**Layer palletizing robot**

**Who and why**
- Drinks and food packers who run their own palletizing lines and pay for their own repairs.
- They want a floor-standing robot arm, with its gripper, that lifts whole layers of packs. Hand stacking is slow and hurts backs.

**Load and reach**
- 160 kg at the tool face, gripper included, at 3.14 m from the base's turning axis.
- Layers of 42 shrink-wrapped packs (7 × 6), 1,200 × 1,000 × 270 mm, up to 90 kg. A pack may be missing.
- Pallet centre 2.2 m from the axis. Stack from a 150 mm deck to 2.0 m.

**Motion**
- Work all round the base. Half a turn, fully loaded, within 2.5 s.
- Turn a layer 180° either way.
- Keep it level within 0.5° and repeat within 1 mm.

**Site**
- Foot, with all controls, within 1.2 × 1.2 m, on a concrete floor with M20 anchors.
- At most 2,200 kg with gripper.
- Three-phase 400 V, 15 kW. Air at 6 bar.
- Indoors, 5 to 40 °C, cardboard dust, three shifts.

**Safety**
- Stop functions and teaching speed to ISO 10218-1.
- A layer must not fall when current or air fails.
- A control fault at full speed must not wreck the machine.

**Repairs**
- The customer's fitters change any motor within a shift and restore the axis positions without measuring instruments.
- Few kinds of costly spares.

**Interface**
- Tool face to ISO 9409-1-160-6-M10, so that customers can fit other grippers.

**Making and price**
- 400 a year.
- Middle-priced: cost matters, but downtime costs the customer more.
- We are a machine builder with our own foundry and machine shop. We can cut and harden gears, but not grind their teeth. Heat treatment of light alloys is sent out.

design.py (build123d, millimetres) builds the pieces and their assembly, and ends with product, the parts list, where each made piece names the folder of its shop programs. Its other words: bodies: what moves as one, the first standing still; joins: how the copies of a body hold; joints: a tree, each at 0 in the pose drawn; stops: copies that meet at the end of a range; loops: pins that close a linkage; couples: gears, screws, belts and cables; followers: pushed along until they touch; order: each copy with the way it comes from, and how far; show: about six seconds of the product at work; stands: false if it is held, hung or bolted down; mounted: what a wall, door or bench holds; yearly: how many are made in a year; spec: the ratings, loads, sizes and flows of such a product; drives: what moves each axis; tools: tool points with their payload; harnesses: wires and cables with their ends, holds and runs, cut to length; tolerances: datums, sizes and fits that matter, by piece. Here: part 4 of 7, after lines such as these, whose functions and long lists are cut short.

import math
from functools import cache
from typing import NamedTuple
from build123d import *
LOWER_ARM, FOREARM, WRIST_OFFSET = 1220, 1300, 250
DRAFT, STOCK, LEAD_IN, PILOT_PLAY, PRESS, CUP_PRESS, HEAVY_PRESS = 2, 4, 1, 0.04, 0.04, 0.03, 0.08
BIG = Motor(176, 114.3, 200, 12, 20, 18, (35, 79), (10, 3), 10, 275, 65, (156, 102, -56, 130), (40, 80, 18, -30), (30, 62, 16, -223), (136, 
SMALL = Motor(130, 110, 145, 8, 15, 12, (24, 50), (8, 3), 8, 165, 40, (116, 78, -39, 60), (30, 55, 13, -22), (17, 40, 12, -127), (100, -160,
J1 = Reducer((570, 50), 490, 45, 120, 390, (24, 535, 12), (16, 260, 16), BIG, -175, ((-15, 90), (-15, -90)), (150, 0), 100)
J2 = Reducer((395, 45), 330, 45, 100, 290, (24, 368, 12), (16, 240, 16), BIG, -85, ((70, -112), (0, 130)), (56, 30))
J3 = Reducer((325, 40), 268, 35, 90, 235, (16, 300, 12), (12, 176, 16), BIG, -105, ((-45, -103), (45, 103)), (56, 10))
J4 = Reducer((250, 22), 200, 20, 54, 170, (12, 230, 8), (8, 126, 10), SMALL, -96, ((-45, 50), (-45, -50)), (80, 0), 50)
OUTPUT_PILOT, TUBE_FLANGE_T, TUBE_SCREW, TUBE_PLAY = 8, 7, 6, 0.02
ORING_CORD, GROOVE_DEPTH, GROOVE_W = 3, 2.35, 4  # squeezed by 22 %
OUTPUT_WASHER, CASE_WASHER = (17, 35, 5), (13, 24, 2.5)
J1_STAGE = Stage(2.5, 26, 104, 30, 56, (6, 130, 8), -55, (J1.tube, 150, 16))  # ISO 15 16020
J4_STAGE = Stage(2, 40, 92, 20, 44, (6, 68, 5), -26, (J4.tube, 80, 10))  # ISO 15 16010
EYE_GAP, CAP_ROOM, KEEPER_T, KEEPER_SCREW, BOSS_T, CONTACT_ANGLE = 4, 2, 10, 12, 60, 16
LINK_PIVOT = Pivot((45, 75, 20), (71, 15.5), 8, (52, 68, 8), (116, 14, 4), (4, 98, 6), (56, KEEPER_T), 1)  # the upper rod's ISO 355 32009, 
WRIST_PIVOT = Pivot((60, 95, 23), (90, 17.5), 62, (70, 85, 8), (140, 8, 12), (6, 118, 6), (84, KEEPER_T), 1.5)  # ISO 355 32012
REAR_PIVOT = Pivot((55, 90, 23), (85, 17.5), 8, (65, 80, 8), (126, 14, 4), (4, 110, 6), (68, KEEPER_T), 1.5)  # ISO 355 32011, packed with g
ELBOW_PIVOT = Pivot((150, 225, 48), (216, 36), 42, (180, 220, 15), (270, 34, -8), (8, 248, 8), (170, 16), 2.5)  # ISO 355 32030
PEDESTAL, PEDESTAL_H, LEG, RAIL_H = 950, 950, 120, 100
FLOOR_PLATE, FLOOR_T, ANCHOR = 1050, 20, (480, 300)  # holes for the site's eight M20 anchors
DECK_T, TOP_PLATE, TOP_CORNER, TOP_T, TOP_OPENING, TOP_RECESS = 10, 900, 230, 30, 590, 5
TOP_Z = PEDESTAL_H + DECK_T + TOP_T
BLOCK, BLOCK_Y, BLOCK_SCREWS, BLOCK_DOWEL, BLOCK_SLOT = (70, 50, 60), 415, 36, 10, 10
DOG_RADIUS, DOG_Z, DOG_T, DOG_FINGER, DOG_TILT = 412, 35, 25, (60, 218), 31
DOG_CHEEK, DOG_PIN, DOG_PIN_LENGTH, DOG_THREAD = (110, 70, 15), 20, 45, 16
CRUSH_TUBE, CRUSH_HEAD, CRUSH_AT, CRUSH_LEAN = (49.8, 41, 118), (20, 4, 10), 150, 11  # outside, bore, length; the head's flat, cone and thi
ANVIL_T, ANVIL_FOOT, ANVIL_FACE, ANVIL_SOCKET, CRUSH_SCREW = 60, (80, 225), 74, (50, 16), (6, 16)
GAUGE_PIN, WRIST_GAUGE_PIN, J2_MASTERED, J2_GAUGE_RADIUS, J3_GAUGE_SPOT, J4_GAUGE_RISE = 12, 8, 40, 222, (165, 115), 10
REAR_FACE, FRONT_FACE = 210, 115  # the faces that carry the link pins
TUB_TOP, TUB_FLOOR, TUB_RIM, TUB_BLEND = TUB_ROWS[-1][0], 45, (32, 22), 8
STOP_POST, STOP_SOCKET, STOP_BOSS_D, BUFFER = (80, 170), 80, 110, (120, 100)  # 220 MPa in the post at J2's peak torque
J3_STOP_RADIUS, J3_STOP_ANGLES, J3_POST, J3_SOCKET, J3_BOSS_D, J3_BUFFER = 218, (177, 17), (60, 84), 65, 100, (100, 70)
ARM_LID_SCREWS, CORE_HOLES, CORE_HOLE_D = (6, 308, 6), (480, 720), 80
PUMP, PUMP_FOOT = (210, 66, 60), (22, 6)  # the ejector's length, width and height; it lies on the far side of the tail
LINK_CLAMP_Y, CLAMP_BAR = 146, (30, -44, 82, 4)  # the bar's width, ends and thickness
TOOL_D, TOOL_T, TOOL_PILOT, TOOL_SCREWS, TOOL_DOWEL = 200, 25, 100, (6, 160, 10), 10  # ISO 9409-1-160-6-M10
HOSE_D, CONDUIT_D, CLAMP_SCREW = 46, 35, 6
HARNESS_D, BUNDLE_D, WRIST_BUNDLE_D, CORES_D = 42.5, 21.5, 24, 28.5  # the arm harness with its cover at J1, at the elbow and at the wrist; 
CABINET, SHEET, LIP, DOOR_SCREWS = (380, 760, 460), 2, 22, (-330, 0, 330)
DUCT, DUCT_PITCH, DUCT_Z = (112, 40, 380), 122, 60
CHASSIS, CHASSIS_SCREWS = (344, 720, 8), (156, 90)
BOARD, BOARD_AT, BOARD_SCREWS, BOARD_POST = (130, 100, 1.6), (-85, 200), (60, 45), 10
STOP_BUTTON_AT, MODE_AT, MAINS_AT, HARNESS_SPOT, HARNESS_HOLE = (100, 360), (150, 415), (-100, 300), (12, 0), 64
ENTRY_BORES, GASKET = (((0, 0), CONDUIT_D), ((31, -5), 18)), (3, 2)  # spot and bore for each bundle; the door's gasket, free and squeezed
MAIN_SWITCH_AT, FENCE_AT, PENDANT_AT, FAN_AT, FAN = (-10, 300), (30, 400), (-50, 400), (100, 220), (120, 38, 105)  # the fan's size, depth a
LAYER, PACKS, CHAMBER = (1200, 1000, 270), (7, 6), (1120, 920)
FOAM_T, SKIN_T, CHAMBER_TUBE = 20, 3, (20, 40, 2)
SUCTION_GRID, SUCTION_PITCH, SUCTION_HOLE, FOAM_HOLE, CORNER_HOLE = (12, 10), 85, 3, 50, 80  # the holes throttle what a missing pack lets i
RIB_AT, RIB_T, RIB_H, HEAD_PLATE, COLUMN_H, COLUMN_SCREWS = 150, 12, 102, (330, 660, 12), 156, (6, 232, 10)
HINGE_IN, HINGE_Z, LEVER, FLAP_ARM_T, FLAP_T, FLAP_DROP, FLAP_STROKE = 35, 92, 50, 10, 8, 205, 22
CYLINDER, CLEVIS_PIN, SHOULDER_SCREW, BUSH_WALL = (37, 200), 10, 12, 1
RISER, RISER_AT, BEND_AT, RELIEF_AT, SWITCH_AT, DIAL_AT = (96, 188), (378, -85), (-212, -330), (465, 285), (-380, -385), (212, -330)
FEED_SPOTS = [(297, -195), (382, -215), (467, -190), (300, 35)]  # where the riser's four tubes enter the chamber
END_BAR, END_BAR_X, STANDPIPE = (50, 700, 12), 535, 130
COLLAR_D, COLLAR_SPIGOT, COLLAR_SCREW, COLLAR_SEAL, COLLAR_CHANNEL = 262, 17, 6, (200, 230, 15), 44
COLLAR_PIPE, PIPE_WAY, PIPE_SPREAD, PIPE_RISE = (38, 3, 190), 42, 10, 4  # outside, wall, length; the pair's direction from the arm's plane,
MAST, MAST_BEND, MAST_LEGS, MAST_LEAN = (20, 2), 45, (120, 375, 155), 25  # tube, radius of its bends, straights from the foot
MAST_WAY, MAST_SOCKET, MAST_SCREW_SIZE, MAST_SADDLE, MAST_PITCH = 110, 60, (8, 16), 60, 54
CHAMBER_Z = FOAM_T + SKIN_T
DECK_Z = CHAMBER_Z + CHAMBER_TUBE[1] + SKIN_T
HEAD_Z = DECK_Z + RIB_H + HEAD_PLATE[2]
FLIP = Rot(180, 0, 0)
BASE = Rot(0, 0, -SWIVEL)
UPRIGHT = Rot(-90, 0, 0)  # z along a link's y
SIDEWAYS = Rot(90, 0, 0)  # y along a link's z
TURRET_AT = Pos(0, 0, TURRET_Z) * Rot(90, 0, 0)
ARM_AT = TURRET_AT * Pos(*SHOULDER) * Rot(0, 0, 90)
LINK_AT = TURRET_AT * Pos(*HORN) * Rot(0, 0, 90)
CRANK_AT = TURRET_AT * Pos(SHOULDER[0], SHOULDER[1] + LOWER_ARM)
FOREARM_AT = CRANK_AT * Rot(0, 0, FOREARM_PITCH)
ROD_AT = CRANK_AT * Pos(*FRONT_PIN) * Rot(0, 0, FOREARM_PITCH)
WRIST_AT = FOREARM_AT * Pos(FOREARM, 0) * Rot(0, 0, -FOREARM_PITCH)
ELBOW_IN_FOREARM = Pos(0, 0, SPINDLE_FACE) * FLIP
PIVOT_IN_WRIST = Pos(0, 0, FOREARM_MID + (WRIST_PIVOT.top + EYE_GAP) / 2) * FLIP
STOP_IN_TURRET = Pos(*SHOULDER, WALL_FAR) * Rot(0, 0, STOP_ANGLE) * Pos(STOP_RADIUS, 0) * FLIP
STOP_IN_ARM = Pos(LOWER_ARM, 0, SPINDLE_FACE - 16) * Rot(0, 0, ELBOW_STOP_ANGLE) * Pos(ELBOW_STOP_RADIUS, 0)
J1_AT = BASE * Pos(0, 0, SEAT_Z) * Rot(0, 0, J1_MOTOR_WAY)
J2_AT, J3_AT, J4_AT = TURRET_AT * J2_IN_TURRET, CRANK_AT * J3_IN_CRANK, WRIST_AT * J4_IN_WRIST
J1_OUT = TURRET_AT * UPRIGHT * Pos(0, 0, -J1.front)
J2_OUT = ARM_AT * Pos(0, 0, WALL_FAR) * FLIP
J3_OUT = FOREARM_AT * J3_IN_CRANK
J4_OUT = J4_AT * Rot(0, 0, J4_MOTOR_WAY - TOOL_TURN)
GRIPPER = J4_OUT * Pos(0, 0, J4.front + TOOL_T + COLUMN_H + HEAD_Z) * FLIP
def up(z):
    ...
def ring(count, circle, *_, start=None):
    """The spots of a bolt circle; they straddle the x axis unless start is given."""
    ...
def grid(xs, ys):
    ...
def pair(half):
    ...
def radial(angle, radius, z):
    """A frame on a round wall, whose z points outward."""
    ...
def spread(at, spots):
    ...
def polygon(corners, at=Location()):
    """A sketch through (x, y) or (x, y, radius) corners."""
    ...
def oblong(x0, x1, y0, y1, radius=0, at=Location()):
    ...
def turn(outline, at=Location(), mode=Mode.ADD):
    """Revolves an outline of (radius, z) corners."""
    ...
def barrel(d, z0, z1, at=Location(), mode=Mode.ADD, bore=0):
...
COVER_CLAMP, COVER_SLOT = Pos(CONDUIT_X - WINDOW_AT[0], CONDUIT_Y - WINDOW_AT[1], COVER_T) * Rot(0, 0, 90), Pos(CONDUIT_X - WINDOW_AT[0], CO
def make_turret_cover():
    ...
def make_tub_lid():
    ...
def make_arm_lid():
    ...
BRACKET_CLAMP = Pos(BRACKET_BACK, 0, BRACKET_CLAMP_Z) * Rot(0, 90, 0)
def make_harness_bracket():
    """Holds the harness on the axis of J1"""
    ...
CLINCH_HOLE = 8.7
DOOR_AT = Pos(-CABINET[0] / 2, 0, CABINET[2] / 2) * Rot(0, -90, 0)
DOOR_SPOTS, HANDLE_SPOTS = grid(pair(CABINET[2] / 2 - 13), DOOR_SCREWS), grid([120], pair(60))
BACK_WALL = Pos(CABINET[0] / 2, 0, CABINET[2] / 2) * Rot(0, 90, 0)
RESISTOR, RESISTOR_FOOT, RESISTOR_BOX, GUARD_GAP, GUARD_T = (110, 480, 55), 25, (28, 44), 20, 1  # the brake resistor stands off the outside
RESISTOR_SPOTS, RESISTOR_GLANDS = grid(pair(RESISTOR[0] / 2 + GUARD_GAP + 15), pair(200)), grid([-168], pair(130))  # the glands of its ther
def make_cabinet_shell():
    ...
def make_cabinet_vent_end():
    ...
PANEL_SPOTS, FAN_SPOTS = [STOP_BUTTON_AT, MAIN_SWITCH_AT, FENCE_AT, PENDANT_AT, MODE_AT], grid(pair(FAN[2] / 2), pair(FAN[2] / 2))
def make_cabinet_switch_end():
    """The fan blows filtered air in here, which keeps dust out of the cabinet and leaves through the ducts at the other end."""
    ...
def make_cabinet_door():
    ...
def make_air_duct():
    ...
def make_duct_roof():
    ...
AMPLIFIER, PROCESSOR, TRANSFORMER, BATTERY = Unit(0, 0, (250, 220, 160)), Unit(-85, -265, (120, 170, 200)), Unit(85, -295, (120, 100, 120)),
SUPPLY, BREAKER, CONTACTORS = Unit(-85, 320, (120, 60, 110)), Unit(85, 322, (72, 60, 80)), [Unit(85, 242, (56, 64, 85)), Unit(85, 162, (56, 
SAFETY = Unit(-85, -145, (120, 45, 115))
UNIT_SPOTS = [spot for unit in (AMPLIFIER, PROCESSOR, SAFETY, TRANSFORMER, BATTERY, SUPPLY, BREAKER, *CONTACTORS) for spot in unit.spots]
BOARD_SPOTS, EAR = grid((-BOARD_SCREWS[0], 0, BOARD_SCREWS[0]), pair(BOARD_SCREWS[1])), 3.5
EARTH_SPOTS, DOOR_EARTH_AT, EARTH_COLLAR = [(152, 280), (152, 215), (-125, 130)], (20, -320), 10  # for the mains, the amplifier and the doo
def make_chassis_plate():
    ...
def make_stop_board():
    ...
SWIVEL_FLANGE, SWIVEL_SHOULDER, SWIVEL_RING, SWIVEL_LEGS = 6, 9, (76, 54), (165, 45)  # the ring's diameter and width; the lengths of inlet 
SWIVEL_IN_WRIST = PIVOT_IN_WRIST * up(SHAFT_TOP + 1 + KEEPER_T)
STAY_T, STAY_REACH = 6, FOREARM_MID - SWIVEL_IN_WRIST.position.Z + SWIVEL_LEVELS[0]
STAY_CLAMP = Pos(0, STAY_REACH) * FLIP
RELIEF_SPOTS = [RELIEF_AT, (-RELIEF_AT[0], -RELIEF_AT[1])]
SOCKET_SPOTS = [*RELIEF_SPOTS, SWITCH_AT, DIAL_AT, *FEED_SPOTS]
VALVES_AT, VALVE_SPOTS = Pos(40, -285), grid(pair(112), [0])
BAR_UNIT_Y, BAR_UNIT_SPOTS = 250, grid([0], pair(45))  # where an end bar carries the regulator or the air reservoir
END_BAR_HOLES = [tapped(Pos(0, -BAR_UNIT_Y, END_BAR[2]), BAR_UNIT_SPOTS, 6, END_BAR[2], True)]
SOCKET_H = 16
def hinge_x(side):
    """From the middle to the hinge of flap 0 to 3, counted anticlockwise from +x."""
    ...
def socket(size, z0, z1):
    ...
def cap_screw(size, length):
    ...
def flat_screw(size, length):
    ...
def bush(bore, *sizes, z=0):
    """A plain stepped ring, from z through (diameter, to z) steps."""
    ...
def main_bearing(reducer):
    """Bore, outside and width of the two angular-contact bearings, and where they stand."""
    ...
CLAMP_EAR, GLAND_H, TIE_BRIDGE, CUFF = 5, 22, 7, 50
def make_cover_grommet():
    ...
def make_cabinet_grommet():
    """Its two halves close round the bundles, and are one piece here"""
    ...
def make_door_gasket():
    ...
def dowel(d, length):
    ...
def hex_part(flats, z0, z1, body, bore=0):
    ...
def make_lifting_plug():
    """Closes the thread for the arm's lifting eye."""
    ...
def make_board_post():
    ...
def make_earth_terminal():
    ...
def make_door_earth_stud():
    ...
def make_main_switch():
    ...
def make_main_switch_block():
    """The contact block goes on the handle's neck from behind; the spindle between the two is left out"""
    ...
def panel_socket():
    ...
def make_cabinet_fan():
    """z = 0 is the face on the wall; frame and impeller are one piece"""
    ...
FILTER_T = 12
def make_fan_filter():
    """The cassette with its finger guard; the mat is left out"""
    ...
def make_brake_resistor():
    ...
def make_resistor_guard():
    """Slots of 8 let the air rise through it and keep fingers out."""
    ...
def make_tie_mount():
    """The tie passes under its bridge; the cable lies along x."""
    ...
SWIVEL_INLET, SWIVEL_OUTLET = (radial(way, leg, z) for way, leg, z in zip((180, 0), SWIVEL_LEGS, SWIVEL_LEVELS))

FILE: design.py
def make_core_plug():
    with BuildPart() as part:
        barrel(SPIGOT_D, -SPIGOT_IN, 0)
        barrel(SPIGOT_D - 3, 1.5 - SPIGOT_IN, 0, mode=Mode.SUBTRACT)
    return part.part


def make_standpipe():
    with BuildPart() as part:
        add(hex_part(24, STANDPIPE - 18, STANDPIPE, bush(0, (16, 0), (20, STANDPIPE), z=-12)))
        barrel(11, -12, STANDPIPE, mode=Mode.SUBTRACT)
        barrel(16, STANDPIPE - 15, STANDPIPE, mode=Mode.SUBTRACT)
    return part.part


FITTING_H = 16


def make_tube_fitting():
    return hex_part(22, 0, 7, bush(0, (16, 0), (21, FITTING_H), z=-10), 12)


def make_vacuum_gauge():
    with BuildPart() as part:
        add(hex_part(22, 0, 14, bush(0, (16, 0), (14, 70), z=-12)))
        barrel(63, *pair(14), up(95) * SIDEWAYS)
    return part.part


REGULATOR_PORTS, RESERVOIR_PORT = [Pos(-22, y, 26) * Rot(0, -90, 0) for y in pair(14)], radial(25, 38, 26)


def bar_unit_foot():
    slab(*pair(20), *pair(56), 0, CLAMP_EAR, 5)
    drill([passing(up(CLAMP_EAR), BAR_UNIT_SPOTS, 6, CLAMP_EAR)])


def make_pressure_regulator():
    """Sets the force of the clamps."""
    with BuildPart() as part:
        bar_unit_foot()
        slab(*pair(22), *pair(30), CLAMP_EAR, 50, 5)
        add(bush(0, (40, 72), (34, 100), z=50))
        barrel(40, 0, 18, radial(0, 22, 28))
    return part.part


def make_air_reservoir():
    with BuildPart() as part:
        bar_unit_foot()
        turn([(0, CLAMP_EAR), (32, CLAMP_EAR, 5), (32, 140, 20), (0, 140)])
        barrel(16, -8, 0, RESERVOIR_PORT)
    return part.part


def make_stop_button():
    return bush(0, (20, -14), (22, 0), (30, 9), (20, 17), (40, 30), z=-50)


MODE_DEPTH = 44


def make_mode_switch():
    with BuildPart() as part:
        add(bush(0, (20, -14), (22, 0), (30, 12), z=-MODE_DEPTH))
        slab(*pair(1.5), *pair(11), 12, 36, 1)  # the key
    return part.part


RESISTOR_CABLE, THERMAL_CABLE = 8.5, 5.6


def resistor_gland(d):
    return hex_part(20, 0, 5, bush(0, (16, 0), (19, 22), z=-10), d)


def make_mains_gland():
    return hex_part(33, 0, 7, bush(0, (25, 0), (30, 28), z=-11), 17)


def make_release_valve():
    return hex_part(27, 0, 12, bush(0, (16, 0), (44, 50), (34, 88), z=-12))


def make_non_return_valve():
    with BuildPart() as part:
        add(bush(SPIGOT_BORE - 4, (SPIGOT_BORE - 0.15, 0), (SPIGOT_D, 1.5), z=-28))
        slab(*pair(SPIGOT_BORE / 2 - 1), *pair(1), -24, -8)
    return part.part


# The rotary joint in the cable tube of J4, in the reducer's frame
ROTARY_SEAT, ROTARY_FLANGE, ROTARY_HEAD, ROTARY_D, ROTARY_STEM = J4.motor_z - TUBE_FLANGE_T, 4, 14, 38, 20
ROTARY_SPLIT, ROTARY_END = J4.front - 8, TOOL_FACE - 8


def make_rotary_joint_stator():
    with BuildPart() as part:
        add(bush(0, (56, ROTARY_SEAT - ROTARY_FLANGE), (J4.tube + 40, ROTARY_SEAT), (ROTARY_D, ROTARY_SPLIT), z=ROTARY_SEAT - ROTARY_HEAD))
        barrel(ROTARY_STEM, ROTARY_SEAT, ROTARY_SPLIT, mode=Mode.SUBTRACT)
        drill([passing(up(ROTARY_SEAT), tube_spots(J4), TUBE_SCREW, ROTARY_FLANGE)])
    return part.part


def make_rotary_joint_rotor():
    """Its slip rings, seals, bearings and air way are left out"""
    return bush(0, (ROTARY_STEM - 0.06, ROTARY_SPLIT + 1), (ROTARY_D, ROTARY_END), z=ROTARY_SEAT + 1)


def make_rotary_joint_bush():
    """The tool flange turns the rotor by it."""
    return bush(ROTARY_D - 1, (J4.tube + 7, ROTARY_END - 1), z=J4.front + 1)


def make_vacuum_switch():
    return hex_part(24, 0, 10, bush(0, (16, 0), (30, 58), (12, 68), z=-12))


def shoulder_screw(d, length, thread, thread_length, head):
    """ISO 7379; z = 0 is its shoulder."""
    top = length + head
    with BuildPart() as part:
        add(bush(0, (thread, 0), (d - 0.05, length), (1.5 * d, top), z=-thread_length))
        extrude(*socket(d / 2, top - thread / 2, top), mode=Mode.SUBTRACT)
    return part.part


def make_hinge_screw():
    return shoulder_screw(SHOULDER_SCREW, 16, 10, RIB_T, 9)


def make_dog_screw():
    return shoulder_screw(DOG_PIN, DOG_PIN_LENGTH, DOG_THREAD, DOG_CHEEK[2], 14)


def dry_bush(bore):
    """ISO 3547, steel-backed PTFE."""
    return bush(bore, (bore + 2 * BUSH_WALL + PRESS, FLAP_ARM_T))


def make_clevis_pin():
    groove = CLEVIS[0] + 0.3
    return bush(0, (15, 0), (CLEVIS_PIN - 0.05, groove), (8, groove + 1.05), (CLEVIS_PIN - 0.05, groove + 3.5), z=-3)


def make_door_handle():
    half = HANDLE_SPOTS[1][1]
    with BuildPart() as part:
        extrude(folded([(half + 7, 0), (half + 7, 42), (-half - 7, 42), (-half - 7, 0)], 14, 6, Plane.YZ.location), 8, both=True)
        drill([Holes(FLIP, grid([0], pair(half)), 6, 14, through=True)])
    return part.part


def cabinet_unit(unit):
    x, y, height = unit.size
    with BuildPart() as part:
        slab(*pair(x / 2), *pair(y / 2), 0, height, 3)
        slab(*pair(x / 2 + 15), *pair(y / 4 + 8), 0, EAR, 3)
        drill([passing(Pos(-unit.x, -unit.y, EAR), unit.spots, 5, EAR)])
    return part.part


PUMP_PORT = radial(0, PUMP[0] / 2, PUMP[2] / 2 + 4)
PUMP_INLET, PUMP_SOCKET = (radial(180, PUMP[0] / 2, PUMP[2] - 16) * Pos(0, y) for y in pair(14))


def make_vacuum_ejector():
    length, width, height = PUMP
    with BuildPart() as part:
        extrude(oblong(*pair(width / 2), 0, height, 6, Plane.YZ.location), length / 2, both=True)
        slab(*pair(length / 2 + PUMP_FOOT[0]), *pair(width / 2), 0, PUMP_FOOT[1], 4)
        drill([passing(up(PUMP_FOOT[1]), PUMP_SPOTS, 6, PUMP_FOOT[1])])
        add(PUMP_PORT * bush(SPIGOT_BORE, (HOSE_BORE + 2, 6), (HOSE_BORE, SPIGOT_OUT)))
        slab(-80, 40, *pair(22), height, height + 8, 8)  # silencer
    return part.part


VALVE_PITCH, VALVES_H = 22, 40
VALVE_XS = [-90 + k * VALVE_PITCH for k in range(6)]


def make_valve_terminal():
    with BuildPart() as part:
        slab(*pair(122), *pair(30), 0, CLAMP_EAR, 4)
        for x in VALVE_XS:
            slab(x - VALVE_PITCH / 2 + 0.5, x + VALVE_PITCH / 2 - 0.5, *pair(32), 0, VALVES_H, 2)
        slab(38, 102, *pair(34), 0, VALVES_H, 4)
        drill([passing(up(CLAMP_EAR), VALVE_SPOTS, 6, CLAMP_EAR)])
    return part.part


CLEVIS, CYLINDER_ENDS, PISTON = (22, 22), (22, 138), (88, 100)  # width and length; along the cylinder from its rear pin
ALONG, CYLINDER_PORTS = Rot(0, 90, 0), Pos(CYLINDER_ENDS[1] - 22, 28) * UPRIGHT


def clevis(at):
    slab(-10, CLEVIS[1], *pair(10), *pair(CLEVIS[0] / 2), 6, at)
    slab(-11, 17, *pair(11), *pair(FLAP_ARM_T / 2 + 0.3), at=at, mode=Mode.SUBTRACT)
    barrel(CLEVIS_PIN, *pair(CLEVIS[0]), at, Mode.SUBTRACT)


def make_cylinder_barrel():
    with BuildPart() as part:
        barrel(CYLINDER[0], *CYLINDER_ENDS, ALONG)
        clevis(Location())
        slab(*pair(18), *pair(9), -18, 0, 3, CYLINDER_PORTS)
        barrel(32, PISTON[0] - FLAP_STROKE, PISTON[1] + 3, ALONG, Mode.SUBTRACT)
        barrel(12.06, PISTON[1], CYLINDER[1], ALONG, Mode.SUBTRACT)
    return part.part


def make_cylinder_rod():
    with BuildPart() as part:
        barrel(31.94, *PISTON, ALONG)
        barrel(12, PISTON[1], CYLINDER[1] - CLEVIS[1] + 1, ALONG)
        clevis(Pos(CYLINDER[1], 0) * Rot(0, 0, 180))
    return part.part


def make_e_clip():
    with BuildPart() as part:
        barrel(16, 0, 1, bore=8)
        extrude(polygon([(0, -3.3), (9, -4.5), (9, 4.5), (0, 3.3)]), 1, mode=Mode.SUBTRACT)
    return part.part


def make_layer():
    x, y = LAYER[0] / PACKS[0], LAYER[1] / PACKS[1]
    with BuildPart() as pack:
        slab(*pair(x / 2 - 0.5), *pair(y / 2 - 0.5), -LAYER[2], 0, 40)
        fillet(pack.edges().group_by(Axis.Z)[0], 20)
    with BuildPart() as part:
        with GridLocations(x + 1 / (PACKS[0] - 1), y + 1 / (PACKS[1] - 1), *PACKS):
            add(pack.part)
        slab(*pair(LAYER[0] / 2 - 12), *pair(LAYER[1] / 2 - 12), 25 - LAYER[2], 0, 30)  # the film
    return part.part


# ================================================================ where each copy stands
def heads(at, holes):
    """The places of the screws that lie in holes."""
    return spread(at * holes.at * up(-holes.counterbore[1] if holes.counterbore else 0), holes.spots)


def both(*lists):
    return [item for items in lists for item in items]


LYING = Rot(0, 90, 0)  # a sawn piece along x
LEG_AT = (PEDESTAL - LEG) / 2
CABINET_AT = BASE * up(FLOOR_T)
CHASSIS_AT = CABINET_AT * up(SHEET + CHASSIS[2])
BOARD_FRAME = CHASSIS_AT * Pos(*BOARD_AT, BOARD_POST)
DOOR, BACK = CABINET_AT * DOOR_AT * up(GASKET[1]), CABINET_AT * BACK_WALL
DOG_AT = BASE * Pos(-DOG_RADIUS, 0, TOP_Z + DOG_Z) * Rot(0, 0, 90) * SIDEWAYS  # y up, z toward J1
SWITCH_END = CABINET_AT * Pos(0, CABINET[1] / 2 - SHEET) * Rot(0, 0, 180) * SIDEWAYS
TIE_MOUNT_ATS = [CHASSIS_AT * Rot(0, 0, way) * Pos(AMPLIFIER.size[0] / 2, y, z) * Rot(0, 90, 90) for way in (0, 180) for z in (135, 90) for y in pair(70)]
TIE_MOUNT_ATS += [GRIPPER * Pos(x, y, z) * Rot(0, 0, way) for x, y, z, way in ((215, -85, DECK_Z, -45), (-148, -60, HEAD_Z, 90), (-148, 120, HEAD_Z, 90), (-144, -165, HEAD_Z, 150), (146, -190, HEAD_Z, 20), (148, 110, HEAD_Z, 90))]
TIE_MOUNT_ATS += [CABINET_AT * Pos(-110, y, CABINET[2] - SHEET) * FLIP * Rot(0, 0, 90) for y in (130, -70)]
BRACKET_ATS = [CABINET_AT * up(CABINET[2]), TURRET_AT * FOOT * up(TUB_FLOOR)]
MOTOR_ATS = [J1_AT * motor_face(J1, J1_STAGE) * Rot(0, 0, 90), J2_AT * motor_face(J2), J3_AT * motor_face(J3), J4_AT * motor_face(J4, J4_STAGE) * Rot(0, 0, -90)]
ROTOR_ATS = [J1_AT * motor_face(J1, J1_STAGE) * Rot(0, 0, 180 / J1_STAGE.pinion), *MOTOR_ATS[1:3], J4_AT * motor_face(J4, J4_STAGE) * Rot(0, 0, 180 / J4_STAGE.pinion)]
PIN_ATS = [LINK_AT * at for at in LINK_EYES] + [ROD_AT * Pos(x, 0, FRONT_FACE) * Rot(0, 0, way) * FLIP for x, way in ((0, 0), (FOREARM, 180))]
ELBOW_AT, PIVOT_AT, FOREARM_EYE_AT, SPINDLE_AT = ARM_AT * ELBOW_IN_ARM, WRIST_AT * PIVOT_IN_WRIST, FOREARM_AT * PIVOT_IN_FOREARM, FOREARM_AT * ELBOW_IN_FOREARM
CRANK_PIN_ATS = [TURRET_AT * HORN_PIN, CRANK_AT * CRANK_REAR_PIN]
END_PLATE_ATS = [at * up(-BOSS_T) * FLIP for at in (CRANK_AT * CRANK_FRONT_PIN, PIN_ATS[3])] + [PIVOT_AT * up(SHAFT_TOP + 1)]
DOG_SIDES, J3_STOP_ATS = [DOG_AT * Rot(0, 180, 0), DOG_AT], [CRANK_AT * at for at in J3_STOPS_IN_CRANK]
STOP_ATS = [TURRET_AT * STOP_IN_TURRET, ARM_AT * STOP_IN_ARM]
CLAMPS = {
    "Harness clamp": (HARNESS_D, [BRACKET_ATS[0] * BRACKET_CLAMP]),
    "Tub clamp": (HARNESS_D, [BRACKET_ATS[1] * BRACKET_CLAMP]),
    "Conduit clamp": (CONDUIT_D, [TURRET_AT * COVER_AT * COVER_CLAMP, CRANK_AT * CRANK_CLAMP]),
    "Link clamp": (CONDUIT_D, [LINK_AT * at * up(CLAMP_BAR[3]) for at in LINK_CLAMP_ATS]),
    "Bundle clamp": (BUNDLE_D, [CRANK_AT * CRANK_TOP_CLAMP]),
    "Wrist clamp": (WRIST_BUNDLE_D, [WRIST_AT * WRIST_CLAMP]),
    "Hose clamp": (HOSE_D, [FOREARM_AT * at for at in (*HOSE_CLAMP_ATS, STAY_PAD * STAY_CLAMP)]),
}
GLAND_ATS = [FOREARM_AT * at for at in (TAIL_GLAND, NOSE_GLAND)]
PUMP_AT, MANIFOLD_FRAME, SWIVEL_AT = FOREARM_AT * PUMP_PAD, WRIST_AT * MANIFOLD_AT, WRIST_AT * SWIVEL_IN_WRIST * Rot(0, 0, SWIVEL_DROP)
SWIVEL_RING_AT = FOREARM_AT * Pos(FOREARM, 0) * Rot(0, 0, -SWIVEL_LEAN) * SWIVEL_IN_WRIST
MAST_AT = MANIFOLD_FRAME * MAST_SEAT * up(-MAST_SOCKET) * Rot(0, 0, MAST_WAY)
COLUMN_AT, RISER_FRAME, VALVES_FRAME = GRIPPER * up(HEAD_Z), GRIPPER * Pos(*RISER_AT, DECK_Z), GRIPPER * VALVES_AT * up(HEAD_Z)
BEND_FRAME = GRIPPER * Pos(*BEND_AT, DECK_Z + BEND_FOOT) * Rot(0, 0, bearing_of(*BEND_AT) + 180)
SPIGOT_ATS = [MANIFOLD_FRAME * at for at in MANIFOLD_PORTS] + [COLUMN_AT * at for at in COLUMN_PORTS] + [RISER_FRAME * RISER_PORT, BEND_FRAME]
CUFF_ATS = [at * up(6) for at in (*SPIGOT_ATS[:6], PUMP_AT * PUMP_PORT)] + [SWIVEL_RING_AT * SWIVEL_INLET, SWIVEL_AT * SWIVEL_OUTLET] + [J4_AT * at * up(COLLAR_PIPE[2] + 6 - SPIGOT_OUT) for at in PIPE_ATS]
END_BAR_ATS = [GRIPPER * Pos(x, 0, DECK_Z + RIB_H) for x in pair(END_BAR_X)]
RESERVOIR_AT, REGULATOR_AT = (at * END_BAR_HOLES[0].at for at in END_BAR_ATS)
FITTING_ATS = [RISER_FRAME * at for at in FEED_PORTS] + spread(GRIPPER * up(DECK_Z + SOCKET_H), FEED_SPOTS)
FLAP_ATS = [GRIPPER * Rot(0, 0, 90 * side) * Pos(hinge_x(side), 0, HINGE_Z) * SIDEWAYS for side in range(4)]  # x outward, y up, z along the hinge
CYLINDER_ATS = [at * Pos(-CYLINDER[1], LEVER) for at in FLAP_ATS]
CLEVIS_ATS = [at * Pos(x, 0) for at in CYLINDER_ATS for x in (0, CYLINDER[1])]
ARM_Z = RIB_AT + RIB_T / 2 + 2

PLACES = {
    "Floor plate": [BASE],
    "Pedestal leg": spread(BASE * up(FLOOR_T + PEDESTAL_LEG.length / 2), grid(pair(LEG_AT), pair(LEG_AT))),
    "Long rail": [BASE * Pos(0, y, PEDESTAL_H - RAIL_H / 2) * LYING for y in pair(LEG_AT)],
    "Short rail": [BASE * Rot(0, 0, 90) * Pos(0, y, PEDESTAL_H - RAIL_H / 2) * LYING for y in pair(LEG_AT)],
    "Deck plate": [BASE * up(PEDESTAL_H)],
    "Top plate": [BASE * up(PEDESTAL_H + DECK_T)],
    "Mastering block": [BASE * up(TOP_Z) * at for at in BLOCK_ATS],
    "Block screw": both(*[heads(BASE * up(TOP_Z) * at, BLOCK_HOLES[0]) for at in BLOCK_ATS]),
    "Block dowel": [BASE * up(TOP_Z - DOWEL_DEPTH) * at for at in BLOCK_ATS],
    "Dog cheek": [DOG_AT * up(-DOG_GAP / 2 - DOG_CHEEK[2])],
    "Tapped dog cheek": [DOG_AT * up(DOG_GAP / 2)],
    "Dog anvil": [at * up(-ANVIL_T / 2) for at in DOG_SIDES],
    "Crush tube": [at * CRUSH_IN_DOG for at in DOG_SIDES],
    "Crush tube screw": [at * up(-ANVIL_T / 2) * ANVIL_SCREW * up(CRUSH_TUBE[0] / 2 + CRUSH_SCREW[1]) for at in DOG_SIDES],
    "Stop dog": [DOG_AT * up(-DOG_T / 2) * Rot(0, 0, -DOG_TILT)],
    "Dog screw": [DOG_AT * up(DOG_GAP / 2) * FLIP],
    "J1 seat": [J1_AT],
    "Seat screw": heads(J1_AT, J1_SEAT_HOLES[1]),
    "Cabinet shell": [CABINET_AT],
    "Cabinet vent end": [CABINET_AT * Pos(0, SHEET - CABINET[1] / 2) * SIDEWAYS],
    "Cabinet switch end": [SWITCH_END],
    "Air duct": spread(CABINET_AT * up(DUCT_Z), grid((-DUCT_PITCH, 0, DUCT_PITCH), [-CABINET[1] / 2])),
    "Duct roof": [CABINET_AT * Pos(0, -CABINET[1] / 2, DUCT_Z + DUCT[2])],
    "Clinch nut": [at * up(-SHEET) * FLIP for at in spread(CABINET_AT * DOOR_AT, DOOR_SPOTS) + spread(BRACKET_ATS[0], BRACKET_SPOTS) + spread(BACK, RESISTOR_SPOTS)],
    "Cabinet door": [DOOR],
    "Door gasket": [DOOR * up(-GASKET[0])],
    "Door screw": spread(DOOR * up(SHEET), DOOR_SPOTS),
    "Door handle": [DOOR * Pos(HANDLE_SPOTS[0][0], 0, SHEET)],
    "Handle screw": spread(DOOR * FLIP, HANDLE_SPOTS),
    "Cabinet grommet": [BRACKET_ATS[0] * Pos(*HARNESS_SPOT)],
    "Brake resistor": [BACK],
    "Resistor guard": [BACK],
    "Resistor screw": spread(BACK * up(EAR + GUARD_T), RESISTOR_SPOTS),
    **{name: [BACK * Pos(*at)] for name, at in zip(("Thermal contact gland", "Resistor gland"), RESISTOR_GLANDS)},
    "Resistor gland nut": [at * FLIP for at in spread(BACK * up(-SHEET), RESISTOR_GLANDS)],
    **{name: [SWITCH_END * Pos(*at, SHEET)] for name, at in zip(("Stop button", "Main switch", "Fence socket", "Pendant socket", "Mode switch"), PANEL_SPOTS)},
    "Main switch block": [SWITCH_END * Pos(*MAIN_SWITCH_AT, SHEET)],
    "Panel nut": [at * FLIP for at in spread(SWITCH_END, PANEL_SPOTS)],
    "Cabinet fan": [SWITCH_END * Pos(*FAN_AT)],
    "Fan filter": [SWITCH_END * Pos(*FAN_AT, SHEET)],

    "Fan screw": spread(SWITCH_END * Pos(*FAN_AT, SHEET + FILTER_T), FAN_SPOTS),
    "Door earth stud": [DOOR * Pos(*DOOR_EARTH_AT) * FLIP],
    "Mains gland": [SWITCH_END * Pos(*MAINS_AT, SHEET)],
    "Mains gland nut": [SWITCH_END * Pos(*MAINS_AT) * FLIP],
    "Chassis plate": [CABINET_AT * up(SHEET)],
    "Chassis screw": spread(CHASSIS_AT, CHASSIS_SPOTS),
    **{name: spread(CHASSIS_AT, [unit[:2] for unit in units]) for name, units in (("Servo amplifier", [AMPLIFIER]), ("Processor unit", [PROCESSOR]), ("Safety controller", [SAFETY]), ("Transformer", [TRANSFORMER]), ("Battery box", [BATTERY]), ("Power supply", [SUPPLY]), ("Main breaker", [BREAKER]), ("Contactor", CONTACTORS))},
    "Unit screw": spread(CHASSIS_AT * up(EAR), UNIT_SPOTS),
    "Tie mount": TIE_MOUNT_ATS,
    "Earth terminal": spread(CHASSIS_AT, EARTH_SPOTS),
    "Board post": spread(BOARD_FRAME * up(-BOARD_POST), BOARD_SPOTS),
    "Stop board": [BOARD_FRAME],
    "Board screw": spread(BOARD_FRAME * up(BOARD[2]), BOARD_SPOTS),
    "Harness bracket": BRACKET_ATS,
    "Bracket screw": both(*[spread(at * up(COVER_T), BRACKET_SPOTS) for at in BRACKET_ATS]),
    "Turret": [TURRET_AT],
    "Turret cover": [TURRET_AT * COVER_AT],
    "Cover grommet": [TURRET_AT * COVER_AT * COVER_SLOT],
    "Cover screw": spread(TURRET_AT * COVER_AT * up(COVER_T), COVER_SPOTS),
    "Tub lid": [TURRET_AT * FOOT * up(TUB_TOP)],
    "Tub lid screw": spread(TURRET_AT * FOOT * up(TUB_TOP + SHEET), LID_SPOTS),
    "Lower arm": [ARM_AT],
    "Arm lid": [ARM_AT * ARM_LID_AT],
    "Arm lid screw": spread(ARM_AT * ARM_LID_AT * up(SHEET), ring(*ARM_LID_SCREWS)),
    "Lifting plug": [ARM_AT * LIFTING_HOLE],
    "Bell crank": [CRANK_AT],
    "Gauge plug": [CRANK_AT * CRANK_GAUGE],
    "Rear link": [LINK_AT],
    "Forearm": [FOREARM_AT],
    "Wrist body": [WRIST_AT],
    "Rod eye": PIN_ATS[2:],
    "Rod tube": [PIN_ATS[2] * up(ROD_MID) * LYING],
    "Rod sleeve": [at * up(ROD_MID) * LYING for at in PIN_ATS[2:]],
    "Stop post": STOP_ATS,
    "Stop buffer": [at * up(STOP_POST[1] - BUFFER[1] - 2) for at in STOP_ATS],
    "J3 stop post": J3_STOP_ATS,
    "J3 stop buffer": [at * up(J3_POST[1] - J3_BUFFER[1] - 2) for at in J3_STOP_ATS],
    "J1 output screw": heads(TURRET_AT, TURRET_HOLES[0]),
    "J2 output screw": heads(ARM_AT, LOWER_ARM_HOLES[0]),
    "J3 output washer": heads(FOREARM_AT, FOREARM_HOLES[0]),
    "J3 output screw": [at * up(OUTPUT_WASHER[2]) for at in heads(FOREARM_AT, FOREARM_HOLES[0])],
    "J3 case washer": heads(CRANK_AT, BELL_CRANK_HOLES[0]),
    "J4 output screw": heads(J4_OUT, TOOL_FLANGE.holes[0]),
    "Outlet O-ring": [out * Pos(*reducer.outlet, reducer.front - GROOVE_DEPTH / 2) for reducer, out in ((J1, J1_OUT), (J4, J4_OUT))],
    "Outlet plug": [TURRET_AT * J1_OUTLET, J4_OUT * J4_OUTLET],
    "Pivot nipple": [ELBOW_AT * ELBOW_CAP.holes[1].at, FOREARM_AT * EYE_NIPPLE],
    "Pivot plug": [ARM_AT * ELBOW_OUTLET[0].at, FOREARM_AT * EYE_OUTLET[0].at],
    "Crank pin": CRANK_PIN_ATS,
    "Crank pin screw": both(*[heads(at, CRANK_PIN.holes[0]) for at in CRANK_PIN_ATS]),
    **dict.fromkeys(("Rear inner spacer", "Rear outer spacer"), PIN_ATS[:2]),
    "Rear seal": [at * up(EYE_GAP + 1) for at in PIN_ATS[:2]],
    "Rear keeper": [at * up(REAR_PIVOT.end) for at in PIN_ATS[:2]],
    "Rear keeper screw": [at * up(REAR_PIVOT.end + KEEPER_T) for at in PIN_ATS[:2]],
    **dict.fromkeys(("Link pin", "Link inner spacer", "Link outer spacer"), PIN_ATS[2:]),
    "Link seal": [at * up(EYE_GAP + 1) for at in PIN_ATS[2:]],
    "Pin keeper": [at * up(LINK_PIVOT.end) for at in PIN_ATS[2:]],
    "Pin keeper screw": [at * up(LINK_PIVOT.end + KEEPER_T) for at in PIN_ATS[2:]],
    "Pin cover": END_PLATE_ATS[:1],
    "Pin cover screw": heads(END_PLATE_ATS[0], PIN_COVER.holes[1]),
    "End plate": END_PLATE_ATS[1:2],
    "Swivel plate": [END_PLATE_ATS[2] * Rot(0, 0, SWIVEL_DROP)],
    "End plate screw": [at * up(KEEPER_T) for at in END_PLATE_ATS],
    "Link cap": PIN_ATS[:2],
    "Rod cap": PIN_ATS[2:],
    "Link cap screw": both(*[heads(at, LINK_CAP.holes[0]) for at in PIN_ATS[:2]]),
    "Rod cap screw": both(*[heads(at, ROD_CAP.holes[0]) for at in PIN_ATS[2:]]),
    "Elbow spindle": [SPINDLE_AT],
    "Spindle screw": heads(SPINDLE_AT, ELBOW_SPINDLE.holes[0]),
    "Elbow seal": [ELBOW_AT * up(EYE_GAP + 1)],
    "Elbow keeper": [SPINDLE_AT * up(ELBOW_PIVOT.end)],
    "Elbow keeper screw": heads(SPINDLE_AT * up(ELBOW_PIVOT.end), ELBOW_KEEPER.holes[0]),
    **dict.fromkeys(("Elbow cap", "Elbow inner spacer", "Elbow outer spacer"), [ELBOW_AT]),
    "Elbow cap screw": heads(ELBOW_AT, ELBOW_CAP.holes[0]),
    **dict.fromkeys(("Wrist shaft", "Wrist bush", "Wrist inner spacer"), [PIVOT_AT]),
    "Wrist shaft screw": heads(PIVOT_AT, WRIST_SHAFT.holes[0]),
    "Wrist seal": [PIVOT_AT * up(EYE_GAP + 1), PIVOT_AT * up(WRIST_PIVOT.top) * FLIP],
    **dict.fromkeys(("Wrist cap", "Wrist outer spacer"), [FOREARM_EYE_AT]),
    "Wrist cap screw": heads(FOREARM_EYE_AT, WRIST_CAP.holes[0]),
    "Tool flange": [J4_OUT],
    "Tool dowel": spread(J4_OUT * up(TOOL_FACE - DOWEL_DEPTH), DOWEL_SPOT),
    "Clamp bar": [LINK_AT * at for at in LINK_CLAMP_ATS],
    "Clamp bar screw": [LINK_AT * at * Pos(*BAR_SPOTS[-1], CLAMP_BAR[3]) for at in LINK_CLAMP_ATS],
    **{name: ats for name, (_, ats) in CLAMPS.items()},
    **{f"{name} screw": both(*[spread(at * up(CLAMP_EAR), clamp_spots(d)) for at in ats]) for name, (d, ats) in CLAMPS.items()},
    "Flange gland": GLAND_ATS[:1],
    "Nose gland": GLAND_ATS[1:],
    "Rotary joint stator": [J4_AT],
    **dict.fromkeys(("Rotary joint rotor", "Rotary joint bush"), [J4_OUT]),
    "Gland screw": both(*[spread(at * up(CLAMP_EAR), GLAND_SPOTS) for at in GLAND_ATS]),
    "Tail cover": [FOREARM_AT * TAIL_PAD],
    "Tail cover screw": spread(FOREARM_AT * TAIL_PAD * up(SHEET), TAIL_SPOTS),
    "Vacuum ejector": [PUMP_AT],
    "Ejector screw": spread(PUMP_AT * up(PUMP_FOOT[1]), PUMP_SPOTS),
    "Swivel stay": [FOREARM_AT * STAY_PAD],
    "Stay screw": spread(FOREARM_AT * STAY_PAD * up(STAY_T), STAY_SPOTS),
    "Hose swivel ring": [SWIVEL_RING_AT],
    "Hose swivel stem": [SWIVEL_AT],
    "Swivel screw": spread(SWIVEL_AT * up(SWIVEL_FLANGE), ring(*SWIVEL_SCREWS)),
    "Vacuum manifold": [MANIFOLD_FRAME],
    "Manifold screw": heads(MANIFOLD_FRAME, MANIFOLD_HOLES[0]),
    "Core plug": [MANIFOLD_FRAME * MANIFOLD_END],
    "Hose mast": [MAST_AT],
    "Mast clamp": [MAST_AT * MAST_ARM * Rot(0, 0, -MAST_SADDLE) * up(20 + k * MAST_PITCH) for k in range(3)],
    "Mast screw": spread(MANIFOLD_FRAME * MAST_SCREW * up(MAST_SCREW_SIZE[1] + MAST[0] / 2 + MAST_SEAT.position.Y - MANIFOLD[2]), MANIFOLD_HOLES[-1].spots),
    "Vacuum collar": [J4_AT],
    "Collar screw": [J4_AT * at * up(DRUM_WALL) for at in COLLAR_SCREW_ATS],
    "Collar seal": [J4_AT * up(CHANNEL_TOP) * FLIP, J4_AT * up(CHANNEL_TOP + COLLAR_CHANNEL)],
    "Collar pipe": [J4_AT * at for at in PIPE_ATS],
    "Hose spigot": SPIGOT_ATS,
    "Non-return valve": [at * up(SPIGOT_OUT) for at in SPIGOT_ATS[5:]],
    "Hose cuff": CUFF_ATS,
    "Hose bend": [BEND_FRAME * up(6)],
    "Bend socket": [BEND_FRAME * up(-BEND_FOOT)],
    **dict.fromkeys(("Gripper column", "Lead tube"), [COLUMN_AT]),
    "Lead seal": [COLUMN_AT * FLIP],
    "Tool screw": spread(GRIPPER * up(HEAD_Z + COLUMN_H - COLUMN_T) * FLIP, ring(*TOOL_SCREWS)),
    "Column screw": heads(COLUMN_AT, COLUMN.holes[0]),
    "Head plate": [GRIPPER * up(DECK_Z + RIB_H)],
    "Long rib": [GRIPPER * Pos(0, y + RIB_T / 2, DECK_Z) * SIDEWAYS for y in pair(RIB_AT)],
    "Cross rib": [GRIPPER * Rot(0, 0, 90) * Pos(0, y + RIB_T / 2, DECK_Z) * SIDEWAYS for y in pair(RIB_AT)],
    "Chamber deck": [GRIPPER * up(DECK_Z - SKIN_T)],
    "Chamber side": [GRIPPER * Pos(0, y, CHAMBER_Z + CHAMBER_TUBE[1] / 2) * LYING for y in pair((CHAMBER[1] - CHAMBER_TUBE[0]) / 2)],
    "Chamber end": [GRIPPER * Rot(0, 0, 90) * Pos(0, y, CHAMBER_Z + CHAMBER_TUBE[1] / 2) * LYING for y in pair((CHAMBER[0] - CHAMBER_TUBE[0]) / 2)],
    "Chamber spacer": [GRIPPER * Rot(0, 0, 90) * Pos(0, k * SUCTION_PITCH, CHAMBER_Z + CHAMBER_TUBE[1] / 2) * LYING for k in range(-6, 7)],
    "Suction plate": [GRIPPER * up(FOAM_T)],
    "Suction pad": [GRIPPER],
    "Vacuum riser": [RISER_FRAME],
    "Chamber socket": spread(GRIPPER * up(DECK_Z), SOCKET_SPOTS),
    "Tube fitting": FITTING_ATS,
    "Standpipe": spread(GRIPPER * up(DECK_Z + SOCKET_H), RELIEF_SPOTS),
    "Release valve": spread(GRIPPER * up(DECK_Z + SOCKET_H + STANDPIPE), RELIEF_SPOTS),
    "Vacuum gauge": [GRIPPER * Pos(*DIAL_AT, DECK_Z + SOCKET_H)],
    "End bar": END_BAR_ATS,
    "Air reservoir": [RESERVOIR_AT],
    "Pressure regulator": [REGULATOR_AT],
    "End bar screw": both(*[spread(at * up(CLAMP_EAR), BAR_UNIT_SPOTS) for at in (RESERVOIR_AT, REGULATOR_AT)]),
    "Vacuum switch": [GRIPPER * Pos(*SWITCH_AT, DECK_Z + SOCKET_H)],
    "Valve terminal": [VALVES_FRAME],
    "Valve screw": spread(VALVES_FRAME * up(CLAMP_EAR), VALVE_SPOTS),
    "End flap": [at * Pos(HINGE_IN, 0) * ALONG * Rot(0, 0, -90) for at in FLAP_ATS[::2]],
    "Side flap": [at * Pos(HINGE_IN, 0) * ALONG * Rot(0, 0, -90) for at in FLAP_ATS[1::2]],
    "Flap arm": [at * up(z) for at in FLAP_ATS for z in (-ARM_Z - FLAP_ARM_T, -FLAP_ARM_T / 2, ARM_Z)],
    "Hinge screw": [at * way * up(RIB_AT + RIB_T / 2) for at in FLAP_ATS for way in (Location(), FLIP)],
    "Hinge bush": [at * way * up(ARM_Z) for at in FLAP_ATS for way in (FLIP, Location())],
    "Clevis bush": [at * up(-FLAP_ARM_T / 2) for at in CLEVIS_ATS],
    "Long cylinder lug": [at * up(-FLAP_ARM_T / 2) for at in CYLINDER_ATS[::2]],
    "Cylinder lug": [at * up(-FLAP_ARM_T / 2) for at in CYLINDER_ATS[1::2]],
    **dict.fromkeys(("Cylinder barrel", "Cylinder rod"), CYLINDER_ATS),
    "Clevis pin": [at * up(-CLEVIS[0] / 2) for at in CLEVIS_ATS],
    "E clip": [at * up(CLEVIS[0] / 2 + 0.3) * Rot(0, 0, -90) for at in CLEVIS_ATS],
    "Layer": [GRIPPER],
}
for name, ats, pivot in (("Rear", PIN_ATS[:2], REAR_PIVOT), ("Link", PIN_ATS[2:], LINK_PIVOT), ("Elbow", [ELBOW_AT], ELBOW_PIVOT), ("Wrist", [PIVOT_AT], WRIST_PIVOT)):
    PLACES[f"{name} bearing cone"] = PLACES[f"{name} bearing cup"] = [at * seat for at in ats for seat in (up(pivot.first), up(pivot.end) * FLIP)]
    PLACES[f"{name} cap O-ring"] = [at * up(pivot.top - GROOVE_DEPTH / 2) for at in ats]
for name, reducer, at, out in (("J1", J1, J1_AT, J1_OUT), ("J2", J2, J2_AT, J2_OUT), ("J3", J3, J3_AT, J3_OUT), ("J4", J4, J4_AT, J4_OUT)):
    PLACES[f"{name} reducer case"], PLACES[f"{name} reducer output"] = [at], [out]
    PLACES[f"{name} main bearing inner"] = PLACES[f"{name} main bearing outer"] = [at * up(z) for z in main_bearing(reducer)[1]]
    PLACES[f"{name} output seal"] = [at * up(reducer.front - 14) * FLIP]
    PLACES[f"{name} case O-ring"] = [at * up(GROOVE_DEPTH / 2)]
    PLACES[f"{name} case screw"] = spread(at * up(reducer.flange[1]), ring(*reducer.case_screws)) if reducer is not J3 else [seat * up(CASE_WASHER[2]) for seat in PLACES["J3 case washer"]]
    for port, spot in zip(("Grease nipple", "Drain plug"), reducer.ports):
        PLACES.setdefault(port, []).append(at * Pos(*spot, reducer.motor_z) * FLIP)
for name, reducer, stage, at, rotor in (("J1", J1, J1_STAGE, J1_AT, ROTOR_ATS[0]), ("J4", J4, J4_STAGE, J4_AT, ROTOR_ATS[3])):
    PLACES[f"{name} reducer input"] = PLACES[f"{name} centre gear"] = PLACES[f"{name} cable tube"] = [at]
    PLACES[f"{name} input bearing inner"] = PLACES[f"{name} input bearing outer"] = [at * up(2 - reducer.back)]
    PLACES[f"{name} gear bearing inner"] = PLACES[f"{name} gear bearing outer"] = [at * up(wheel_foot(reducer, stage))]
    PLACES[f"{name} gear screw"] = heads(at, wheel_blank(reducer, stage).holes[0])
    PLACES[f"{name} tube seal"] = [at * up(reducer.front - 12) * FLIP]
    PLACES[f"{name} tube O-ring"] = [at * up(reducer.motor_z + GROOVE_DEPTH / 2)]
    PLACES[f"{name} tube screw"] = spread(at * up(reducer.motor_z - TUBE_FLANGE_T - ROTARY_FLANGE * (reducer is J4)) * FLIP, tube_spots(reducer))
    PLACES[f"{name} pinion"], PLACES[f"{name} pinion washer"] = [rotor], [rotor * up(reducer.motor.shaft[1] + 1)]
    PLACES[f"{name} pinion screw"] = [rotor * up(reducer.motor.shaft[1] + 5)]
for name, rotor in (("J2", ROTOR_ATS[1]), ("J3", ROTOR_ATS[2])):
    PLACES[f"{name} input gear"], PLACES[f"{name} input screw"] = [rotor], [rotor * up(J2.sleeve[1] - J2.motor_z)]
for name, motor, ats, rotors in (("Motor", BIG, MOTOR_ATS[:3], ROTOR_ATS[:3]), ("Wrist motor", SMALL, MOTOR_ATS[3:], ROTOR_ATS[3:])):
    backs = [at * up(-motor.body) * FLIP for at in ats]
    PLACES[f"{name} frame"] = PLACES[f"{name} stator"] = PLACES[f"{name} brake"] = PLACES[f"{name} brake disc"] = ats
    PLACES[f"{name} rotor"] = rotors
    for end, bearing in (("front", motor.front_bearing), ("rear", motor.rear_bearing)):
        PLACES[f"{name} {end} bearing inner"] = PLACES[f"{name} {end} bearing outer"] = [at * up(bearing[3]) for at in ats]
    PLACES[f"{name} shaft seal"], PLACES[f"{name} O-ring"] = [at * up(-5) for at in ats], [at * up(-GROOVE_DEPTH / 2) for at in ats]
    PLACES[f"{name} encoder"] = PLACES[f"{name} encoder disc"] = PLACES[f"{name} cap"] = backs
    PLACES[f"{name} cap screw"] = both(*[spread(at * up(motor.cap), cap_spots(motor)) for at in backs])
    PLACES[f"{name} screw"] = both(*[spread(at * up(-motor.flange) * FLIP, ring(4, motor.circle)) for at in ats])

# Thread and length
CAP_SCREWS = {
    "Block screw": (8, 70), "Crush tube screw": CRUSH_SCREW, "Seat screw": (16, 100), "Door screw": (6, 12), "Resistor screw": (6, 12), "Handle screw": (6, 12), "Chassis screw": (8, 25), "Unit screw": (5, 10), "Fan screw": (4, 20), "Board screw": (3, 6),
    "Bracket screw": (6, 12), "Cover screw": (6, 16), "Tub lid screw": (6, 12), "Arm lid screw": (6, 12), "Crank pin screw": (8, 35), "Spindle screw": (12, 40), "Wrist shaft screw": (8, 30),
    "J1 case screw": (12, 70), "J2 case screw": (12, 65), "J3 case screw": (12, 120), "J4 case screw": (8, 40),
    "J1 output screw": (16, 70), "J2 output screw": (16, 60), "J3 output screw": (16, 70), "J4 output screw": (10, 30),
    "J1 tube screw": (6, 16), "J4 tube screw": (6, 20), "J1 gear screw": (8, 65), "J4 gear screw": (5, 35), "J1 pinion screw": (10, 25), "J4 pinion screw": (8, 25), "J2 input screw": (10, 55), "J3 input screw": (10, 55),
    "Motor screw": (12, 35), "Wrist motor screw": (8, 25), "Motor cap screw": (4, 12), "Wrist motor cap screw": (4, 12),
    **{f"{name} screw": (CLAMP_SCREW, 16) for name in (*CLAMPS, "Clamp bar", "Gland")}, "Link clamp screw": (CLAMP_SCREW, 20),
    "Tail cover screw": (6, 16), "Ejector screw": (6, 20), "Stay screw": (6, 20), "Swivel screw": (6, 16), "Manifold screw": (8, 60), "Mast screw": MAST_SCREW_SIZE,
    "Tool screw": (10, 30), "Column screw": (10, 30), "Valve screw": (6, 16), "End bar screw": (6, 16),
}
FLAT_SCREWS = {"Pin keeper screw": (12, 30), "Rear keeper screw": (12, 30), "End plate screw": (12, 30), "Pin cover screw": (5, 20), "Elbow keeper screw": (12, 35), "Link cap screw": (6, 25), "Rod cap screw": (6, 25), "Elbow cap screw": (8, 50), "Wrist cap screw": (6, 20), "Collar screw": (COLLAR_SCREW, 20)}


def copies(name, piece):
    return [at * piece for at in PLACES[name]]


def screws(name):
    return copies(name, cap_screw(*CAP_SCREWS[name]) if name in CAP_SCREWS else flat_screw(*FLAT_SCREWS[name]))


if __name__ == "__main__":
    assembly = Compound(children=[
        *copies("Floor plate", make_floor_plate()),  # Floor plate
        *copies("Pedestal leg", make_pedestal_leg()),  # Pedestal leg
        *copies("Long rail", make_long_rail()),  # Long rail
        *copies("Short rail", make_short_rail()),  # Short rail
        *copies("Deck plate", make_deck_plate()),  # Deck plate
        *copies("Top plate", make_top_plate()),  # Top plate
        *copies("Mastering block", make_mastering_block()),  # Mastering block
        *screws("Block screw"),  # Block screw
        *copies("Block dowel", dowel(BLOCK_DOWEL, 2 * DOWEL_DEPTH)),  # Block dowel
        *copies("Dog cheek", make_dog_cheek()),  # Dog cheek
        *copies("Tapped dog cheek", make_tapped_dog_cheek()),  # Tapped dog cheek
        *copies("Dog anvil", make_dog_anvil()),  # Dog anvil
        *copies("Crush tube", make_crush_tube()),  # Crush tube
        *screws("Crush tube screw"),  # Crush tube screw
        *copies("Stop dog", make_stop_dog()),  # Stop dog
        *copies("Dog screw", make_dog_screw()),  # Dog screw
        *copies("J1 seat", make_j1_seat()),  # J1 seat
        *screws("Seat screw"),  # Seat screw
        *copies("Cabinet shell", make_cabinet_shell()),  # Cabinet shell
        *copies("Cabinet vent end", make_cabinet_vent_end()),  # Cabinet vent end
        *copies("Cabinet switch end", make_cabinet_switch_end()),  # Cabinet switch end
        *copies("Air duct", make_air_duct()),  # Air duct
        *copies("Duct roof", make_duct_roof()),  # Duct roof
        *copies("Clinch nut", bush(6, (CLINCH_HOLE, 0), (11, 4), z=-0.9)),  # Clinch nut
        *copies("Cabinet door", make_cabinet_door()),  # Cabinet door
        *copies("Door gasket", make_door_gasket()),  # Door gasket
        *screws("Door screw"),  # Door screw
        *copies("Door handle", make_door_handle()),  # Door handle
        *screws("Handle screw"),  # Handle screw
        *copies("Cabinet grommet", make_cabinet_grommet()),  # Cabinet grommet
        *copies("Brake resistor", make_brake_resistor()),  # Brake resistor
        *copies("Resistor guard", make_resistor_guard()),  # Resistor guard
        *screws("Resistor screw"),  # Resistor screw
        *copies("Thermal contact gland", resistor_gland(THERMAL_CABLE)),  # Thermal contact gland
        *copies("Resistor gland", resistor_gland(RESISTOR_CABLE)),  # Resistor gland
        *copies("Resistor gland nut", hex_part(22, 0, 5, None, 16)),  # Resistor gland nut
        *copies("Stop button", make_stop_button()),  # Stop button
        *copies("Mode switch", make_mode_switch()),  # Mode switch
        *copies("Main switch", make_main_switch()),  # Main switch
        *copies("Fence socket", panel_socket()),  # Fence socket
        *copies("Pendant socket", panel_socket()),  # Pendant socket
        *copies("Main switch block", make_main_switch_block()),  # Main switch block
        *copies("Panel nut", hex_part(28, 0, 6, None, 22)),  # Panel nut
        *copies("Cabinet fan", make_cabinet_fan()),  # Cabinet fan
        *copies("Fan filter", make_fan_filter()),  # Fan filter
        *screws("Fan screw"),  # Fan screw
        *copies("Door earth stud", make_door_earth_stud()),  # Door earth stud
        *copies("Mains gland", make_mains_gland()),  # Mains gland
        *copies("Mains gland nut", hex_part(32, 0, 6, None, 25)),  # Mains gland nut
        *copies("Chassis plate", make_chassis_plate()),  # Chassis plate
        *screws("Chassis screw"),  # Chassis screw
        *copies("Servo amplifier", cabinet_unit(AMPLIFIER)),  # Servo amplifier
        *copies("Processor unit", cabinet_unit(PROCESSOR)),  # Processor unit
        *copies("Safety controller", cabinet_unit(SAFETY)),  # Safety controller
        *copies("Transformer", cabinet_unit(TRANSFORMER)),  # Transformer
        *copies("Battery box", cabinet_unit(BATTERY)),  # Battery box
        *copies("Power supply", cabinet_unit(SUPPLY)),  # Power supply
        *copies("Main breaker", cabinet_unit(BREAKER)),  # Main breaker
        *copies("Contactor", cabinet_unit(CONTACTORS[0])),  # Contactor
        *screws("Unit screw"),  # Unit screw
        *copies("Tie mount", make_tie_mount()),  # Tie mount
        *copies("Earth terminal", make_earth_terminal()),  # Earth terminal
        *copies("Board post", make_board_post()),  # Board post
        *copies("Stop board", make_stop_board()),  # Stop board
        *screws("Board screw"),  # Board screw
        *copies("Harness bracket", make_harness_bracket()),  # Harness bracket
        *screws("Bracket screw"),  # Bracket screw
        *copies("Turret", make_turret()),  # Turret
        *copies("Turret cover", make_turret_cover()),  # Turret cover
        *copies("Cover grommet", make_cover_grommet()),  # Cover grommet
        *screws("Cover screw"),  # Cover screw
        *copies("Tub lid", make_tub_lid()),  # Tub lid
        *screws("Tub lid screw"),  # Tub lid screw
        *copies("Lower arm", make_lower_arm()),  # Lower arm
        *copies("Arm lid", make_arm_lid()),  # Arm lid
        *screws("Arm lid screw"),  # Arm lid screw
        *copies("Lifting plug", make_lifting_plug()),  # Lifting plug
        *copies("Bell crank", make_bell_crank()),  # Bell crank
        *copies("Gauge plug", bush(0, (GAUGE_PIN + 0.4, 0), (26, 4), z=-12)),  # Gauge plug
        *copies("Rear link", make_rear_link()),  # Rear link
        *copies("Forearm", make_forearm()),  # Forearm
        *copies("Wrist body", make_wrist_body()),  # Wrist body
        *copies("Rod eye", make_rod_eye()),  # Rod eye
        *copies("Rod tube", make_rod_tube()),  # Rod tube
        *copies("Rod sleeve", make_rod_sleeve()),  # Rod sleeve
        *copies("Stop post", make_stop_post()),  # Stop post
